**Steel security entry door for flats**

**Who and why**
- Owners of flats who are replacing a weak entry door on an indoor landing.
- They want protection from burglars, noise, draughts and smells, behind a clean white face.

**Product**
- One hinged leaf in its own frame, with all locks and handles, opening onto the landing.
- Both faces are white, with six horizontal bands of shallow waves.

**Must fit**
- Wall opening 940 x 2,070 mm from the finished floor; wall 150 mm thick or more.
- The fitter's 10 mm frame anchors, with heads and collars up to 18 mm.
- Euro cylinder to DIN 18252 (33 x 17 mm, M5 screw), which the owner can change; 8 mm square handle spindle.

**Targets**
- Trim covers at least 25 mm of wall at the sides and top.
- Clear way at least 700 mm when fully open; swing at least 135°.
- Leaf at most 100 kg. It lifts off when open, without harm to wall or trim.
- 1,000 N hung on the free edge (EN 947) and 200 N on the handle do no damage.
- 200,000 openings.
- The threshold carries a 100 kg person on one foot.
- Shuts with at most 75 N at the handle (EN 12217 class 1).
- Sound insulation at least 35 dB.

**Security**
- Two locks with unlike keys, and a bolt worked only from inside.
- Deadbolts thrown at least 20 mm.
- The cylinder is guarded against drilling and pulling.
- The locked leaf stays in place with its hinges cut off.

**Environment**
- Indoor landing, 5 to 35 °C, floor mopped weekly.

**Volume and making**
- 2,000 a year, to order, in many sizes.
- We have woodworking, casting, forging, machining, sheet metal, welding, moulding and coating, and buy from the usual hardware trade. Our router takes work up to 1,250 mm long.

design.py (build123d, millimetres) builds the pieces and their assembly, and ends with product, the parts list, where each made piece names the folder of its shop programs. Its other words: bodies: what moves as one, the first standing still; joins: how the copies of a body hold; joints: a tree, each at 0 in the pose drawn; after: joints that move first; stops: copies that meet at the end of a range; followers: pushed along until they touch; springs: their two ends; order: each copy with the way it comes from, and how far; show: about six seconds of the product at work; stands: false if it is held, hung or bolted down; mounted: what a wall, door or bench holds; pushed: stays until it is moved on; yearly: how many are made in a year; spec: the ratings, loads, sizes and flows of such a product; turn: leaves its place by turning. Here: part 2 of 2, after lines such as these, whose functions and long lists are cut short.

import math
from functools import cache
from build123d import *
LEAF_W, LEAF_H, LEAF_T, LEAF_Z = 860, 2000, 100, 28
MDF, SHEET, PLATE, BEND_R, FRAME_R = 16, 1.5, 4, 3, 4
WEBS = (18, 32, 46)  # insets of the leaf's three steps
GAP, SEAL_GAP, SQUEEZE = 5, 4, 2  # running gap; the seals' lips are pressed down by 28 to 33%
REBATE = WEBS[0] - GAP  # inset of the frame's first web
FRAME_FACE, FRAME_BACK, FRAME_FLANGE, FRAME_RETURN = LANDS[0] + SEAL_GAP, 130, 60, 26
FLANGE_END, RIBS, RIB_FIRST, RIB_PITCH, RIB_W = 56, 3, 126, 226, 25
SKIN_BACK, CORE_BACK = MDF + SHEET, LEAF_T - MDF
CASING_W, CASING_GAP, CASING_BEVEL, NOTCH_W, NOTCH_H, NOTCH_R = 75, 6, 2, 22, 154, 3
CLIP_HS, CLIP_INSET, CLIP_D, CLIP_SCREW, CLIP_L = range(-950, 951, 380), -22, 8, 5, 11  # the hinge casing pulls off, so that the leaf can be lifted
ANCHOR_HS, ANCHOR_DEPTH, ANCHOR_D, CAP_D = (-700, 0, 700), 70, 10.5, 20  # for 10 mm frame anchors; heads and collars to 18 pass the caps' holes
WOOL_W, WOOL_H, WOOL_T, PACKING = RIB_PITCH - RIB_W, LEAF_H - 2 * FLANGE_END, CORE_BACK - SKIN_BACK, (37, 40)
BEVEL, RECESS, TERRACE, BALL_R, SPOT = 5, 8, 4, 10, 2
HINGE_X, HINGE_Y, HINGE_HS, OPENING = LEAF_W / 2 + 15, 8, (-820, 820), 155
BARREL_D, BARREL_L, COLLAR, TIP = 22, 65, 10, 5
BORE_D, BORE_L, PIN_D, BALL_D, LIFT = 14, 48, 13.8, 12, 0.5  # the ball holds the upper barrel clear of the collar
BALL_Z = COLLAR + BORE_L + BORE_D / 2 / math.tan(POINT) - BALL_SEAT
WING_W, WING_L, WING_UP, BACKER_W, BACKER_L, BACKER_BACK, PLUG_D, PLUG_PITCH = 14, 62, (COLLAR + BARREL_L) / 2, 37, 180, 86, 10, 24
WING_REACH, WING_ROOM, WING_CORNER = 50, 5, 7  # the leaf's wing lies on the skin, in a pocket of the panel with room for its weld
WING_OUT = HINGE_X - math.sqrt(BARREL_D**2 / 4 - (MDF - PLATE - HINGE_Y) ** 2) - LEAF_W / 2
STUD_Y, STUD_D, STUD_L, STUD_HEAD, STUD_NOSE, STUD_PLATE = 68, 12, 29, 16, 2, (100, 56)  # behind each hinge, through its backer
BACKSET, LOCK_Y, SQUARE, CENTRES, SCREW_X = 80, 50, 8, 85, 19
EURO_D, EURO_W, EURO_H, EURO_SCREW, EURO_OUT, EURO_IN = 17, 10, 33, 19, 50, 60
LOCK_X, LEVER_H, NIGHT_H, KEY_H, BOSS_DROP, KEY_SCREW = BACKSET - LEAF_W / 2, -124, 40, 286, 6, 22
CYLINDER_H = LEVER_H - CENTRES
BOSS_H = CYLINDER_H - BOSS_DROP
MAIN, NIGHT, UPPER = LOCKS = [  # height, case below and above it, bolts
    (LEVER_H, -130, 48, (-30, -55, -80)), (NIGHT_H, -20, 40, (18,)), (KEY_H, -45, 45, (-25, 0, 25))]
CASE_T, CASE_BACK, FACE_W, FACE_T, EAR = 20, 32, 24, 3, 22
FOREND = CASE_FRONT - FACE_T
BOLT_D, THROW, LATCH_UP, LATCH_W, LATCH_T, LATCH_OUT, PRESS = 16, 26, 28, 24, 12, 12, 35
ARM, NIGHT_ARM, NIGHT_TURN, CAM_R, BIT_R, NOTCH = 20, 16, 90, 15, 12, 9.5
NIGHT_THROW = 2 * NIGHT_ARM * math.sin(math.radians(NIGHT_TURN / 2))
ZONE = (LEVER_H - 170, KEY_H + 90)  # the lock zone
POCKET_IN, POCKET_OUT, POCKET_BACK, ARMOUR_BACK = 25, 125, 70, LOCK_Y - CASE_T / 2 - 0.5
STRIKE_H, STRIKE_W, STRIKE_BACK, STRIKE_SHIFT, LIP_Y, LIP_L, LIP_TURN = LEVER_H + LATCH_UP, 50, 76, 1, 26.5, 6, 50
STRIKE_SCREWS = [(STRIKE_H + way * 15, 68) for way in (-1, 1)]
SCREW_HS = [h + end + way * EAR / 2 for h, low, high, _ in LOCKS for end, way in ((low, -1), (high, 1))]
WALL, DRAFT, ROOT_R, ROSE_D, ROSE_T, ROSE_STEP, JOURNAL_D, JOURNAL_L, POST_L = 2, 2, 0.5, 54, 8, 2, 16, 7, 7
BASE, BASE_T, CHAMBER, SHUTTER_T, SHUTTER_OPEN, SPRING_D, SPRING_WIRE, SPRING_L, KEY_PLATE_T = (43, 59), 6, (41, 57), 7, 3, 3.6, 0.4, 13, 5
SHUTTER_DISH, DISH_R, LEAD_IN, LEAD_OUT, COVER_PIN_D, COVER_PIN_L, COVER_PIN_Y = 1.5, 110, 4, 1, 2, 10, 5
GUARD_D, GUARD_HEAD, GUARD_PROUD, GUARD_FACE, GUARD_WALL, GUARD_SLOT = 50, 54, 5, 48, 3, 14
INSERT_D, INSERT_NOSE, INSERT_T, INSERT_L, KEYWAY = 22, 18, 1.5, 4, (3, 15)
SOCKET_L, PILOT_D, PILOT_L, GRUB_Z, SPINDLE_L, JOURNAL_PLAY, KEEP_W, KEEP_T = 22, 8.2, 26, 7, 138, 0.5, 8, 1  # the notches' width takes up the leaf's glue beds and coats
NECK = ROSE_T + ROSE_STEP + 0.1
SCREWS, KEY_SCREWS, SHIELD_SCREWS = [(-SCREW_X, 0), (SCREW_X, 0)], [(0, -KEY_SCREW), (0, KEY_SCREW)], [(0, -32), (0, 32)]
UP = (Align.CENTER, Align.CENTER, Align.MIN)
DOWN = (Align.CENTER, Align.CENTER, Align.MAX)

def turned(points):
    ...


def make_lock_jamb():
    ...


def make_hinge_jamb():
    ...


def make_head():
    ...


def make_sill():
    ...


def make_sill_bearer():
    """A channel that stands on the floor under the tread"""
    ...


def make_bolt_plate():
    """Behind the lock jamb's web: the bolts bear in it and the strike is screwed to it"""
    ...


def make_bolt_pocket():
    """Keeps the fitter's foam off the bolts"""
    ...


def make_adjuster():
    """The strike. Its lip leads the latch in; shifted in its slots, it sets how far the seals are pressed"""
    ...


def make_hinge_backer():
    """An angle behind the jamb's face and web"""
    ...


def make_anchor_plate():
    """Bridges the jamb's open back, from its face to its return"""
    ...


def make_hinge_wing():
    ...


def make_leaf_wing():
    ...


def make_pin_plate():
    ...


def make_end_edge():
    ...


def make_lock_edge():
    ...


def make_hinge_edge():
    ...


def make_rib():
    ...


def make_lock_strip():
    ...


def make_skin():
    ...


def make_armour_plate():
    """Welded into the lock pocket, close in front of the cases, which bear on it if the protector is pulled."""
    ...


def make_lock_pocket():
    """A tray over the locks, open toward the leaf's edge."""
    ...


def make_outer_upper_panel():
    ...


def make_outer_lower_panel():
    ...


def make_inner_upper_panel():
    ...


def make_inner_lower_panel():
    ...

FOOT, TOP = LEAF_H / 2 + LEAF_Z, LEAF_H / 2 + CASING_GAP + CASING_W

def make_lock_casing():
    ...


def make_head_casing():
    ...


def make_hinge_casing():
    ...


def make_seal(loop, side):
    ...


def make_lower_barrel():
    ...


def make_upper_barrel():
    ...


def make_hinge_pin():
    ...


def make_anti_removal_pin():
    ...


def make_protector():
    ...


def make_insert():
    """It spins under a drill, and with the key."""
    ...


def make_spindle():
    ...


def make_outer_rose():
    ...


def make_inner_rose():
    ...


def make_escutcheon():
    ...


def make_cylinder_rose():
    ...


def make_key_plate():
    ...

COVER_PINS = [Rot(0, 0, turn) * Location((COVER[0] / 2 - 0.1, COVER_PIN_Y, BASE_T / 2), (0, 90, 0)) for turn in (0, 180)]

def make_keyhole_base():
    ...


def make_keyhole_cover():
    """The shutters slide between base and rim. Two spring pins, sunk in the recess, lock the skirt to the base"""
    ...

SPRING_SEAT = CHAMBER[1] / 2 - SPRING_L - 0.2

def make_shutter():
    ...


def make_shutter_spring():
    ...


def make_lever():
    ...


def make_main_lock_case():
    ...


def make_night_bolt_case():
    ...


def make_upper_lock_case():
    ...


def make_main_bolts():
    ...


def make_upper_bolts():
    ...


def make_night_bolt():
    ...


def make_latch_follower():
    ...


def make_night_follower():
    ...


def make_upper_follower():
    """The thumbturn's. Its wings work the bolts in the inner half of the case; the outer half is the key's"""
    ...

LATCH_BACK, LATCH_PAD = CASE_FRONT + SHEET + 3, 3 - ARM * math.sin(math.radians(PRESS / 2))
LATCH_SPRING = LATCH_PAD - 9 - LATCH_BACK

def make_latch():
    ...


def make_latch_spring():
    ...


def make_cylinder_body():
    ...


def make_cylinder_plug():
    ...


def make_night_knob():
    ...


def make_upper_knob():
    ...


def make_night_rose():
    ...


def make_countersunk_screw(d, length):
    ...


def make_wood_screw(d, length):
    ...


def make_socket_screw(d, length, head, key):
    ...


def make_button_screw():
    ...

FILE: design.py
def make_spring_pin():
    with BuildPart() as pin:
        Cylinder(COVER_PIN_D / 2, COVER_PIN_L, align=DOWN)
        Hole(COVER_PIN_D / 2 - 0.4)
        Box(0.24, COVER_PIN_D, COVER_PIN_L, align=(Align.CENTER, Align.MAX, Align.MAX), mode=Mode.SUBTRACT)
    return pin.part

def make_casing_clip():
    """Screwed into the board; its slit head snaps through the jamb's face."""
    r, shank = CLIP_D / 2 - 0.05, CLIP_SCREW / 2
    with BuildPart() as clip:
        add(turned([(0, -CLIP_L), (shank - 1, -CLIP_L), (shank, 2 - CLIP_L), (shank, 0), (r, 0), (r, SHEET), (r + 0.45, SHEET + 0.6), (r - 0.6, 6), (r - 1.2, 6), (r - 1.2, 1), (0, 1)]))
        with Locations((0, 0, 1)):
            Box(1.5, 2 * CLIP_D, 6, align=UP, mode=Mode.SUBTRACT)
    return clip.part


def make_ball():
    with BuildPart() as ball:
        Sphere(BALL_D / 2)
    return ball.part


def make_anchor_cap():
    r = CAP_D / 2
    return turned([(0, 1.5), (r + 2, 1.2), (r + 2, 0), (r - 0.05, 0), (r - 0.05, -SHEET), (r + 0.4, -3.8), (r - 0.55, -8.7), (r - 1.25, -8.7), (r - 1.25, 0), (0, 0)])


LOCK_BAY = RIB_FIRST - FLANGE_END
WOOL = {"leaf": (WOOL_H, WOOL_W, WOOL_T), "lower bay": (WOOL_H / 2 + ZONE[0], LOCK_BAY, WOOL_T), "upper bay": (WOOL_H / 2 - ZONE[1], LOCK_BAY, WOOL_T),
        "jamb": (LEAF_H - 2 * GAP - 2 * WEBS[0], *PACKING), "cross": (LEAF_W - 2 * GAP - 2 * WEBS[0], *PACKING)}


def make_wool(kind):
    with BuildPart() as slab:
        Box(*WOOL[kind], align=(Align.CENTER, Align.MIN, Align.MIN))
    return slab.part


# Places
MID = LEAF_Z + LEAF_H / 2
LEFT, RIGHT, BOTTOM, HEAD = (Plane((x * LEAF_W / 2, 0, MID + z * LEAF_H / 2), (z, 0, -x), (0, 1, 0)).location for x, z in ((-1, 0), (1, 0), (0, -1), (0, 1)))


def outside(h, depth=RECESS):
    return Plane((LOCK_X, depth, MID + h), (1, 0, 0), (0, -1, 0)).location


def inside(h, depth=LEAF_T):
    return outside(h, depth) * Rot(0, 180, 0)


def inward(side, along, inset, depth):
    """On a web, with Z toward the middle of the door."""
    return side * Location((along, inset, depth), (-90, 0, 0))


def hinge(h):
    return Pos(HINGE_X, HINGE_Y, MID + h - COLLAR / 2)


MAIN_AT, NIGHT_AT, UPPER_AT, CYLINDER_AT = (outside(h, LOCK_Y) for h in (LEVER_H, NIGHT_H, KEY_H, CYLINDER_H))
INNER_ROSE, KEY_PLATE = (inside(h, LEAF_T - SPOT) for h in (LEVER_H, KEY_H))
LEVERS = [outside(LEVER_H) * Pos(0, 0, NECK), INNER_ROSE * Location((0, 0, NECK), (0, 0, 180))]
SHUTTERS = [outside(KEY_H) * Location((0, 0, BASE_T), (0, 0, turn)) for turn in (0, 180)]
SPRINGS = [place * Location((0, SPRING_SEAT, SPRING_D / 2 + 0.1), (-90, 0, 0)) for place in SHUTTERS]
LATCH_COIL = MAIN_AT * Location((LATCH_BACK, LATCH_UP, 0), (0, 90, 0))
RIB_INSETS = [RIB_FIRST + k * RIB_PITCH for k in range(RIBS)]
PACKED = Pos(0, SHEET - LEAF_Z, FRAME_BACK - SHEET - PACKING[1])

if __name__ == "__main__":
    wing, backer, rib, end_edge, lever, shutter = make_hinge_wing(), make_hinge_backer(), make_rib(), make_end_edge(), make_lever(), make_shutter()

    def copies(piece, places):
        return [place * piece for place in places]

    def seals(loop, side):
        return copies(make_seal(loop, side), (LEFT, RIGHT) if side == LEAF_H else (BOTTOM, HEAD))

    assembly = Compound(children=[
        BOTTOM * make_sill(),  # Sill-1
        LEFT * make_lock_jamb(),  # Lock jamb-1
        RIGHT * make_hinge_jamb(),  # Hinge jamb-1
        HEAD * make_head(),  # Head-1
        BOTTOM * make_sill_bearer(),  # Sill bearer-1
        LEFT * make_bolt_plate(),  # Bolt plate-1
        LEFT * make_bolt_pocket(),  # Bolt pocket-1
        *copies(make_anchor_plate(), [side * Pos(h, 0, 0) for side in (LEFT, RIGHT) for h in ANCHOR_HS]),  # Anchor plate
        *[RIGHT * Pos(-h, 0, 0) * backer for h in HINGE_HS],  # Hinge backer
        *[hinge(h) * Location((0, BARREL_D / 2, -BARREL_L / 2), (-90, 0, 90)) * wing for h in HINGE_HS],  # Hinge wing
        *copies(make_leaf_wing(), [outside(h + WING_UP, MDF) * Pos((LEAF_W - WING_REACH + WING_OUT) / 2 - LOCK_X, 0) for h in HINGE_HS]),  # Leaf wing
        *copies(make_lower_barrel(), [hinge(h) * Rot(180, 0, 0) for h in HINGE_HS]),  # Lower barrel
        *copies(make_hinge_pin(), [hinge(h) for h in HINGE_HS]),  # Hinge pin
        *copies(make_ball(), [hinge(h) * Pos(0, 0, BALL_Z) for h in HINGE_HS]),  # Hinge ball
        *copies(make_upper_barrel(), [hinge(h) * Pos(0, 0, COLLAR) for h in HINGE_HS]),  # Upper barrel
        LEFT * make_adjuster(),  # Adjuster-1
        *copies(make_button_screw(), [inward(LEFT, h, REBATE, y) for h, y in STRIKE_SCREWS]),  # Adjuster screw
        *copies(make_anchor_cap(), [inward(side, h, REBATE, ANCHOR_DEPTH) for side in (LEFT, RIGHT) for h in ANCHOR_HS]),  # Anchor cap
        *copies(make_wool("jamb"), (LEFT * PACKED, RIGHT * PACKED)),  # Jamb wool
        *copies(make_wool("cross"), (BOTTOM * PACKED, HEAD * PACKED)),  # Cross wool
        *seals(0, LEAF_H),  # First upright seal
        *seals(0, LEAF_W),  # First cross seal
        *seals(1, LEAF_H),  # Second upright seal
        *seals(1, LEAF_W),  # Second cross seal
        *seals(2, LEAF_H),  # Third upright seal
        *seals(2, LEAF_W),  # Third cross seal
        *seals(3, LEAF_H),  # Fourth upright seal
        *seals(3, LEAF_W),  # Fourth cross seal
        LEFT * make_lock_casing(),  # Lock casing-1
        RIGHT * make_hinge_casing(),  # Hinge casing-1
        *copies(make_casing_clip(), [RIGHT * Pos(h, CLIP_INSET, FRAME_FACE) for h in CLIP_HS]),  # Casing clip
        HEAD * make_head_casing(),  # Head casing-1
        outside(0, SKIN_BACK) * make_skin(),  # Skin-1
        outside(0, ARMOUR_BACK) * make_armour_plate(),  # Armour plate-1
        outside(0, POCKET_BACK) * make_lock_pocket(),  # Lock pocket-1
        LEFT * make_lock_edge(),  # Lock edge-1
        inward(LEFT, 0, WEBS[0] + SHEET, LOCK_Y) * make_lock_strip(),  # Lock strip-1
        RIGHT * make_hinge_edge(),  # Hinge edge-1
        *copies(make_pin_plate(), [inward(RIGHT, -h, WEBS[0] + SHEET, STUD_Y) for h in HINGE_HS]),  # Pin plate
        *copies(make_anti_removal_pin(), [inward(RIGHT, -h, WEBS[0] + SHEET + PLATE, STUD_Y) * Rot(180, 0, 0) for h in HINGE_HS]),  # Anti-removal pin
        *copies(end_edge, (BOTTOM, HEAD)),  # End edge
        *[LEFT * Pos(0, u + RIB_W / 2, 0) * rib for u in RIB_INSETS],  # Rib
        *copies(make_wool("leaf"), [LEFT * Pos(0, u + RIB_W, SKIN_BACK) for u in RIB_INSETS]),  # Leaf wool
        LEFT * Pos(ZONE[0] / 2 - WOOL_H / 4, FLANGE_END, SKIN_BACK) * make_wool("lower bay"),  # Lower bay wool-1
        LEFT * Pos(ZONE[1] / 2 + WOOL_H / 4, FLANGE_END, SKIN_BACK) * make_wool("upper bay"),  # Upper bay wool-1
        outside(0, 0) * make_outer_lower_panel(),  # Outer lower panel-1
        outside(0, 0) * make_outer_upper_panel(),  # Outer upper panel-1
        inside(0) * make_inner_lower_panel(),  # Inner lower panel-1
        inside(0) * make_inner_upper_panel(),  # Inner upper panel-1
        MAIN_AT * make_main_lock_case(),  # Main lock case-1
        MAIN_AT * make_latch(),  # Latch-1
        LATCH_COIL * make_latch_spring(),  # Latch spring-1
        MAIN_AT * make_latch_follower(),  # Latch follower-1
        MAIN_AT * make_main_bolts(),  # Main bolts-1
        NIGHT_AT * make_night_bolt_case(),  # Night bolt case-1
        NIGHT_AT * make_night_bolt(),  # Night bolt-1
        NIGHT_AT * make_night_follower(),  # Night follower-1
        UPPER_AT * make_upper_lock_case(),  # Upper lock case-1
        UPPER_AT * make_upper_bolts(),  # Upper bolts-1

        *copies(make_countersunk_screw(4, 8), [outside(h, LOCK_Y) * Location((FOREND, 0, 0), (0, -90, 0)) for h in SCREW_HS]),  # Lock screw
        outside(BOSS_H) * make_escutcheon(),  # Escutcheon-1
        outside(BOSS_H, -GUARD_PROUD) * make_protector(),  # Protector-1
        outside(CYLINDER_H, GUARD_WALL - GUARD_PROUD + INSERT_T + 0.25) * make_insert(),  # Insert-1
        inside(BOSS_H) * make_cylinder_rose(),  # Cylinder rose-1
        *copies(make_wood_screw(4, 20), [inside(BOSS_H) * Pos(x, y, ROSE_T - 0.5) for x, y in SHIELD_SCREWS]),  # Rose screw
        *copies(make_socket_screw(6, 30, 10, 5), [inside(BOSS_H, LOCK_Y + CASE_T / 2) * Pos(x, y) for x, y in SCREWS]),  # Protector screw
        CYLINDER_AT * make_cylinder_body(),  # Cylinder body-1
        CYLINDER_AT * make_cylinder_plug(),  # Cylinder plug-1
        CYLINDER_AT * Location((FOREND, -EURO_SCREW, 0), (0, -90, 0)) * make_countersunk_screw(5, 70),  # Cylinder screw-1

        outside(LEVER_H) * make_outer_rose(),  # Outer rose-1
        INNER_ROSE * make_inner_rose(),  # Inner rose-1
        *copies(make_countersunk_screw(4, 100), [INNER_ROSE * Pos(x, 0, ROSE_T) for x in (-SCREW_X, SCREW_X)]),  # Through screw
        outside(LEVER_H, (RECESS + LEAF_T - SPOT) / 2) * make_spindle(),  # Spindle-1
        *copies(lever, LEVERS),  # Lever
        *copies(make_socket_screw(5, 6, 0, 2.5), [place * Location((KEEP_T - SQUARE / 2 - 6, 0, GRUB_Z), (0, -90, 0)) for place in LEVERS]),  # Grub screw
        outside(KEY_H) * make_keyhole_base(),  # Keyhole base-1
        outside(KEY_H) * make_keyhole_cover(),  # Keyhole cover-1
        *copies(make_spring_pin(), [outside(KEY_H) * place for place in COVER_PINS]),  # Cover pin
        *copies(shutter, SHUTTERS),  # Shutter
        *copies(make_shutter_spring(), SPRINGS),  # Shutter spring
        KEY_PLATE * make_key_plate(),  # Key plate-1
        *copies(make_countersunk_screw(4, 100), [KEY_PLATE * Pos(x, y, KEY_PLATE_T) for x, y in KEY_SCREWS]),  # Through screw
        UPPER_AT * make_upper_follower(),  # Upper follower-1
        KEY_PLATE * make_upper_knob(),  # Upper knob-1
        inside(NIGHT_H) * make_night_rose(),  # Night rose-1
        inside(NIGHT_H) * make_night_knob(),  # Night knob-1
        *copies(make_wood_screw(4, 20), [inside(NIGHT_H) * Pos(x, 0, ROSE_T - 0.5) for x in (-SCREW_X, SCREW_X)]),  # Knob screw
    ])


def made(material, finish, *names):
    return {name: {"folder": name.lower().replace(" ", "_").replace("-", "_"), "material": material, "finish": finish} for name in names}


def bought(what, material, finish, *names):
    return {name: {"bought": what, "material": material, "finish": finish, "threads": THREADS.get(name, [])} for name in names}


def each(name, first=1, last=2):
    return [f"{name}-{k}" for k in range(first, last + 1)]


def put(names, way=None, travel=40):
    return {"put": names.split(", ") if isinstance(names, str) else names, **({"from": way, "travel": travel} if way else {})}


def at(place, *point):
    return list((place * Pos(*point)).position)


def slide(name, span, way, place, on="leaf", **more):
    return {"name": name, "type": "slide", "on": on, "moves": name, "at": at(place, 0, 0, 0), "axis": way, "range": span, **more}


def pivot(name, span, way, place, on="leaf", **more):
    return {"name": name, "type": "hinge", "on": on, "moves": name, "at": at(place, 0, 0, 0), "axis": way, **({"range": span} if span else {}), **more}


THREADS = {"Through screw": [{"male": True, "d": 4, "pitch": 0.7, "from": [0, 0, -50], "to": [0, 0, -100]}],
           "Casing clip": [{"male": True, "d": CLIP_SCREW, "pitch": -2, "from": [0, 0, 0], "to": [0, 0, -CLIP_L]}],
           "Cylinder body": [{"male": False, "d": 5, "pitch": 0.8, "from": [-EURO_W / 2, -EURO_SCREW, 0], "to": [EURO_W / 2, -EURO_SCREW, 0]}]}
WHITE, LOOPS = "#e6e7e5 paint", ("First", "Second", "Third", "Fourth")
FRONT, BACK, TO_LOCK, TO_HINGE, ABOVE, BELOW = [0, -1, 0], [0, 1, 0], [-1, 0, 0], [1, 0, 0], [0, 0, 1], [0, 0, -1]
PANELS = [f"{face} {half} panel" for face in ("Outer", "Inner") for half in ("lower", "upper")]
EDGES, FRAME = ["Lock edge-1", "Hinge edge-1", *each("End edge")], ["Lock jamb-1", "Hinge jamb-1", "Sill-1", "Head-1"]
STRIPS = [each(f"{loop} upright seal") + each(f"{loop} cross seal") for loop in LOOPS]
SLABS = ["Lower bay wool-1", "Upper bay wool-1", *each("Leaf wool", 1, RIBS)]
product = {
    "name": "Steel entry door",
    "yearly": 2000,
    "pieces": {
        **made("steel DC01", WHITE, "Sill", "Lock jamb", "Hinge jamb", "Head", "Skin", "Lock edge", "Hinge edge", "End edge", "Rib", "Lock pocket", "Bolt pocket", "Sill bearer"),
        **made("mild steel S235", WHITE, "Bolt plate", "Anchor plate", "Hinge backer", "Hinge wing", "Leaf wing", "Lower barrel", "Upper barrel", "Armour plate", "Lock strip", "Pin plate", "Anti-removal pin"),
        **made("case-hardening steel 16MnCr5", WHITE, "Hinge pin"),
        **made("case-hardening steel 16MnCr5", "chrome", "Protector", "Insert"),
        **made("stainless steel 304", "stainless steel", "Adjuster"),
        **made("steel C45", "zinc steel", "Spindle"),
        **made("mild steel S235", "zinc steel", "Keyhole base"),
        **made("MDF", WHITE, *PANELS, "Lock casing", "Hinge casing", "Head casing"),
        **made("foam", "black rubber", *(f"{loop} {way} seal" for loop in LOOPS for way in ("upright", "cross"))),  # EPDM sponge
        **made("foam", "#c9b46a felt", *(f"{kind.capitalize()} wool" for kind in WOOL)),  # mineral wool
        **made("brass CW617N", "chrome", "Lever"),
        **made("zinc", "chrome", "Outer rose", "Inner rose", "Escutcheon", "Cylinder rose", "Keyhole cover", "Shutter"),
        **made("stainless steel 304", "stainless steel", "Shutter spring"),
        **bought("mortise cylinder lock with latch, backset 63.5, 85 centres, three 16 mm bolts, bushed for a protector", "steel", "zinc steel", "Main lock case", "Latch", "Latch spring", "Latch follower", "Main bolts"),
        **bought("mortise lever-tumbler lock, double-bitted keys outside, 8 mm square for a thumbturn inside, three 16 mm bolts", "steel", "zinc steel", "Upper lock case", "Upper bolts", "Upper follower"),
        **bought("mortise night bolt, 16 mm", "steel", "zinc steel", "Night bolt case", "Night bolt", "Night follower"),
        **bought("euro cylinder 50/60 with thumbturn, keys with a neck of 6 mm or more", "brass", "nickel", "Cylinder body", "Cylinder plug"),
        **bought("thumbturn on rose, 8 mm square", "zinc", "chrome", "Night rose", "Night knob"),
        **bought("countersunk handle screw M4, 100 long", "steel", "nickel", "Through screw"),
        **bought("thumbturn on oval plate 46 x 62, M4 holes at 44 centres, 8 mm square, bar cut to length", "zinc", "chrome", "Key plate", "Upper knob"),
        **bought("hole plug 20 mm, flat head 24, panel 0.8 to 3.2", "pa66", "white plastic", "Anchor cap"),
        **bought("screw-in panel clip for an 8 mm hole in 1.5 mm sheet", "pa66", "white plastic", "Casing clip"),
        **bought("slotted spring pin ISO 8752 2 x 10, heavy duty, 2.82 kN", "spring steel", "oiled spring steel", "Cover pin"),
        **{name: {"bought": size} for name, size in {
            "Hinge ball": "BALL 12", "Adjuster screw": "ISO7380 M4x8", "Lock screw": "ISO10642 M4x8", "Protector screw": "ISO4762 M6x30",
            "Cylinder screw": "ISO10642 M5x70", "Knob screw": "WOOD 4x20", "Rose screw": "WOOD 4x20", "Grub screw": "ISO4026 M5x6"}.items()},
    },
    "bodies": {
        "frame": FRAME,
        "leaf": ["Skin-1", *EDGES, *each("Rib", 1, RIBS), "Armour plate-1", "Lock pocket-1", "Lock strip-1", *each("Pin plate"), *each("Anti-removal pin"), *each("Leaf wing"), *each("Upper barrel"),
                 *SLABS, *sum(STRIPS, []), *(f"{name}-1" for name in PANELS), "Main lock case-1", "Latch spring-1", "Night bolt case-1", "Upper lock case-1",
                 *each("Lock screw", 1, 6), "Escutcheon-1", "Protector-1", "Cylinder rose-1", *each("Rose screw"), *each("Protector screw"), "Cylinder body-1", "Cylinder screw-1", "Outer rose-1",
                 "Inner rose-1", *each("Through screw", 1, 4), "Keyhole base-1", "Keyhole cover-1", *each("Cover pin"), *each("Shutter spring"), "Key plate-1", "Night rose-1", *each("Knob screw")],
        "lever": ["Latch follower-1", "Spindle-1", *each("Lever"), *each("Grub screw")],
        "latch": ["Latch-1"], "thumbturn": ["Cylinder plug-1"], "main bolts": ["Main bolts-1"], "upper knob": ["Upper follower-1", "Upper knob-1"], "upper bolts": ["Upper bolts-1"],
        "night knob": ["Night follower-1", "Night knob-1"], "night bolt": ["Night bolt-1"], "insert": ["Insert-1"], "upper shutter": ["Shutter-1"], "lower shutter": ["Shutter-2"],
        "adjuster": ["Adjuster-1"],
    },
    "joins": [
        # MIG seams, which also close the corners; edge profiles and ribs are spot welded to the skin; seams under the boards and seals are dressed flush
        *([a, b, "weld"] for ring in (FRAME, EDGES) for a in ring[:2] for b in ring[2:]),
        *([name, "Skin-1", "weld"] for name in (*EDGES, *each("Rib", 1, RIBS), "Lock pocket-1")),
        *([rib, end, "weld"] for rib in each("Rib", 1, RIBS) for end in EDGES[2:]),
        *([name, FRAME[k // 3], "weld"] for k, name in enumerate(each("Anchor plate", 1, 6))),
        *([a, b, "weld"] for k in (1, 2) for a, b in (
            (f"Hinge backer-{k}", "Hinge jamb-1"), (f"Hinge wing-{k}", "Hinge jamb-1"), (f"Lower barrel-{k}", f"Hinge wing-{k}"),
            (f"Leaf wing-{k}", "Skin-1"), (f"Upper barrel-{k}", f"Leaf wing-{k}"), (f"Pin plate-{k}", "Hinge edge-1"), (f"Anti-removal pin-{k}", f"Pin plate-{k}"))),
        ["Bolt plate-1", "Lock jamb-1", "weld"], ["Bolt pocket-1", "Lock jamb-1", "weld"], ["Bolt pocket-1", "Bolt plate-1", "weld"], ["Sill bearer-1", "Sill-1", "weld"],
        ["Lock strip-1", "Lock edge-1", "weld"], ["Armour plate-1", "Lock pocket-1", "weld"],
        # elastic polyurethane glue; the seals are self-adhesive
        *([name, "Skin-1", "glue"] for name in ("Outer lower panel-1", "Outer upper panel-1", *SLABS)),
        *([f"Inner {half} panel-1", name, "glue"] for half, end in (("lower", 2), ("upper", 3)) for name in (*EDGES[:2], EDGES[end], *each("Rib", 1, RIBS))),
        *([f"{face} lower panel-1", f"{face} upper panel-1", "glue"] for face in ("Outer", "Inner")),  # the laps take rigid wood glue
        ["Lock casing-1", "Lock jamb-1", "glue"], ["Head casing-1", "Head-1", "glue"], ["Escutcheon-1", "Outer lower panel-1", "glue"],
        *([a, b, "glue"] for loop, ring in zip(STRIPS, (EDGES, EDGES, EDGES, ["Inner lower panel-1", "Inner upper panel-1"] * 2)) for a, b in zip(loop, ring)),
        *([a, b, "glue"] for a, b in zip(each("Jamb wool") + each("Cross wool"), FRAME)),
        *([name, FRAME[k // 3], "snap"] for k, name in enumerate(each("Anchor cap", 1, 6))),
        *([name, "Hinge jamb-1", "snap"] for name in each("Casing clip", 1, len(CLIP_HS))),
        *([f"Hinge pin-{k}", f"Lower barrel-{k}", "rests"] for k in (1, 2)),
        *([pin, name, "press"] for pin in each("Cover pin") for name in ("Keyhole base-1", "Keyhole cover-1")),
        # The grub screws and the screws of locks and roses go in with thread lock; pins and balls are greased.
    ],
    "joints": [
        # The open leaf also lifts off its pins once the hinge casing is unclipped, and the bevelled latch lets it shut without the lever
        {"name": "swing", "type": "hinge", "on": "frame", "moves": "leaf", "at": [HINGE_X, HINGE_Y, MID], "axis": ABOVE, "range": [0, OPENING], "after": {"lever": PRESS}},
        pivot("lever", [0, PRESS], BACK, MAIN_AT),
        slide("latch", [0, LATCH_OUT], TO_HINGE, MAIN_AT * Pos(FOREND, LATCH_UP)),
        pivot("thumbturn", [-122, 842], FRONT, CYLINDER_AT),
        slide("main bolts", [0, THROW], TO_LOCK, MAIN_AT * Pos(FOREND, MAIN[3][1])),
        pivot("upper knob", [-14, 374], FRONT, UPPER_AT),  # from outside the key works the same bolts
        slide("upper bolts", [0, THROW], TO_LOCK, UPPER_AT * Pos(FOREND, 0)),
        pivot("night knob", [0, NIGHT_TURN], FRONT, NIGHT_AT),
        slide("night bolt", [0, NIGHT_THROW], TO_LOCK, NIGHT_AT * Pos(FOREND, NIGHT[3][0])),
        pivot("insert", None, FRONT, outside(CYLINDER_H, 0)),
        slide("upper shutter", [0, SHUTTER_OPEN], ABOVE, SHUTTERS[0]),
        slide("lower shutter", [0, SHUTTER_OPEN], BELOW, SHUTTERS[1]),
        slide("adjuster", [-STRIKE_SHIFT, STRIKE_SHIFT], BACK, LEFT * Pos(STRIKE_H, REBATE, LOCK_Y), on="frame", after={"lever": PRESS, "swing": 90}, holds_by=["Adjuster screw-1", "Adjuster-1"]),
    ],
    "stops": [{"joint": "swing", "at": OPENING, "between": ["Outer lower panel-1", "Hinge casing-1"]},  # on site a floor stop or the wall takes the blow first
              {"joint": "lever", "at": 0, "between": ["Latch follower-1", "Main lock case-1"]},
              {"joint": "lever", "at": PRESS, "between": ["Latch follower-1", "Main lock case-1"]}],
    "followers": [{"joint": "latch", "between": ["Latch-1", "Latch follower-1"], "toward": -1},
                  {"joint": "main bolts", "between": ["Main bolts-1", "Cylinder plug-1"], "pushed": True},
                  {"joint": "upper bolts", "between": ["Upper bolts-1", "Upper follower-1"], "pushed": True},
                  {"joint": "night bolt", "between": ["Night bolt-1", "Night follower-1"], "pushed": True}],
    "springs": [{"copy": "Latch spring-1", "from": ["latch", at(LATCH_COIL, 0, 0, 0)], "to": ["leaf", at(LATCH_COIL, 0, 0, LATCH_SPRING)]},
                *({"copy": name, "from": [body, at(place, 0, 0, 0)], "to": ["leaf", at(place, 0, 0, SPRING_L)]}
                  for name, body, place in zip(each("Shutter spring"), ("upper shutter", "lower shutter"), SPRINGS))],
    "order": [
        # The works welds the hinges with the bare leaf packed in its frame, then parts and powder-coats both; here each is built alone
        put("Sill-1"), put("Sill bearer-1", BELOW, 90), put("Lock jamb-1", TO_LOCK, 130), put("Hinge jamb-1", TO_HINGE, 130), put("Head-1", ABOVE, 130),
        put("Bolt plate-1", TO_LOCK, 90), put("Bolt pocket-1", TO_LOCK, 90), put(each("Hinge backer"), TO_HINGE, 90), put(each("Hinge wing"), FRONT), put(each("Lower barrel"), FRONT),
        put(each("Anchor plate", 1, 3), TO_LOCK), put(each("Anchor plate", 4, 6), TO_HINGE),
        put(each("Jamb wool"), ABOVE, LEAF_H + 60), put("Cross wool-1", BELOW, 90), put("Cross wool-2", ABOVE, 90),
        put("Adjuster-1", TO_HINGE), put(each("Adjuster screw"), TO_HINGE), put(each("Anchor cap", 1, 3), TO_HINGE, 20), put(each("Anchor cap", 4, 6), TO_LOCK, 20),
        put(each("Hinge pin"), ABOVE, 90), put(each("Hinge ball"), ABOVE),
        {"group": "lock edge", "steps": [put("Lock edge-1"), put("Lock strip-1", TO_HINGE, 60)]},
        {"group": "hinge edge", "steps": [put("Hinge edge-1"), put(each("Pin plate"), TO_LOCK, 70), put(each("Anti-removal pin"), TO_LOCK, 70)]},
        {"group": "lock pocket", "steps": [put("Lock pocket-1"), put("Armour plate-1", FRONT)]},
        {"group": "protector", "steps": [put("Protector-1"), put("Insert-1", BACK, 50), put("Escutcheon-1", BACK, 50)]},
        {"group": "keyhole", "steps": [put("Keyhole cover-1"), put(each("Shutter spring"), BACK, 20), put("Shutter-1", BACK, 20), put("Shutter-2", BACK, 20), put("Keyhole base-1", BACK, 20),
                                       put("Cover pin-1", TO_HINGE, 20), put("Cover pin-2", TO_LOCK, 20)]},
        {"group": "hinge casing", "steps": [put("Hinge casing-1"), put(each("Casing clip", 1, len(CLIP_HS)), BACK, 20)]},
        *({"group": f"{face} face", "steps": [put(f"{face} upper panel-1"), put(f"{face} lower panel-1", way)]} for face, way in (("Outer", FRONT), ("Inner", BACK))),
        {"group": "leaf", "steps": [
            put("Skin-1"), put("@lock pocket", BACK, 60), put("@lock edge", TO_LOCK, 70), put("@hinge edge", BACK), put(each("End edge"), BACK, 80),
            put(each("Rib", 1, RIBS), BACK, 80), put(each("Leaf wing"), FRONT), put(each("Upper barrel"), TO_HINGE),
            put(SLABS, BACK, 80),
            put("@Outer face", FRONT), put("@Inner face", BACK),
            put("Main lock case-1, Latch-1, Latch spring-1, Latch follower-1, Main bolts-1", TO_LOCK, 130),
            put("Night bolt case-1, Night bolt-1, Night follower-1", TO_LOCK, 130), put("Upper lock case-1, Upper bolts-1, Upper follower-1", TO_LOCK, 130), put(each("Lock screw", 1, 6), TO_LOCK),
            put("@protector", FRONT, 60), put(each("Protector screw"), BACK, 100), put("Cylinder rose-1, Inner rose-1", BACK), put("Key plate-1, Upper knob-1", BACK, 70), put(each("Rose screw"), BACK),
            put("Cylinder body-1, Cylinder plug-1", BACK, 120), put("Cylinder screw-1", TO_LOCK, 100),
            put("Outer rose-1", FRONT), put("@keyhole", FRONT), put(each("Through screw", 1, 4), BACK, 120),
            put("Spindle-1", BACK, 140), put("Lever-1", FRONT, 50), put("Lever-2", BACK, 50), put(each("Grub screw"), TO_LOCK, 20),
            put("Night rose-1, Night knob-1", BACK, 70), put(each("Knob screw"), BACK, 70),
            *(put(list(names), way, 60) for *names, way in zip(*STRIPS, (TO_LOCK, TO_HINGE, BELOW, ABOVE)))]},
        # The leaf is lowered open onto its pins, and the latch gives way as it shuts.
        {"put": ["@leaf"], "turn": {"at": [HINGE_X, HINGE_Y, MID], "axis": ABOVE, "angle": 90}, "from": ABOVE, "travel": 70},
        put("Lock casing-1", FRONT), put("@hinge casing", FRONT), put("Head casing-1", FRONT),
    ],
    "show": [{"move": {"lever": PRESS}, "seconds": 0.6}, {"move": {"swing": 95}, "seconds": 1.6}, {"move": {"lever": 0}, "seconds": 0.4},
             {"move": {"thumbturn": 720, "upper knob": 360, "night knob": NIGHT_TURN}, "seconds": 1.2}, {"move": {"thumbturn": 0, "upper knob": 0, "night knob": 0}, "seconds": 1},
             {"move": {"lever": PRESS}, "seconds": 0.3}, {"move": {"swing": 0}, "seconds": 1.4}, {"move": {"lever": 0}, "seconds": 0.4}],
    "spec": {"size": [LEAF_W + 2 * (CASING_GAP + CASING_W), None, FOOT + TOP],
             "work": [{"drive": "lever", "by": "hand", "out": "latch", "travel": LATCH_OUT, "newtons": 90}],  # its spring, and friction under the seals' push
             "loads": [{"joint": "lever", "newtons": 200}, {"on": "Lock edge-1", "newtons": 1000, "way": BELOW}]},  # EN 947: load hung on the free edge
    "stands": False,
    "mounted": FRAME,  # the fitter's six anchors and foam are left out
}
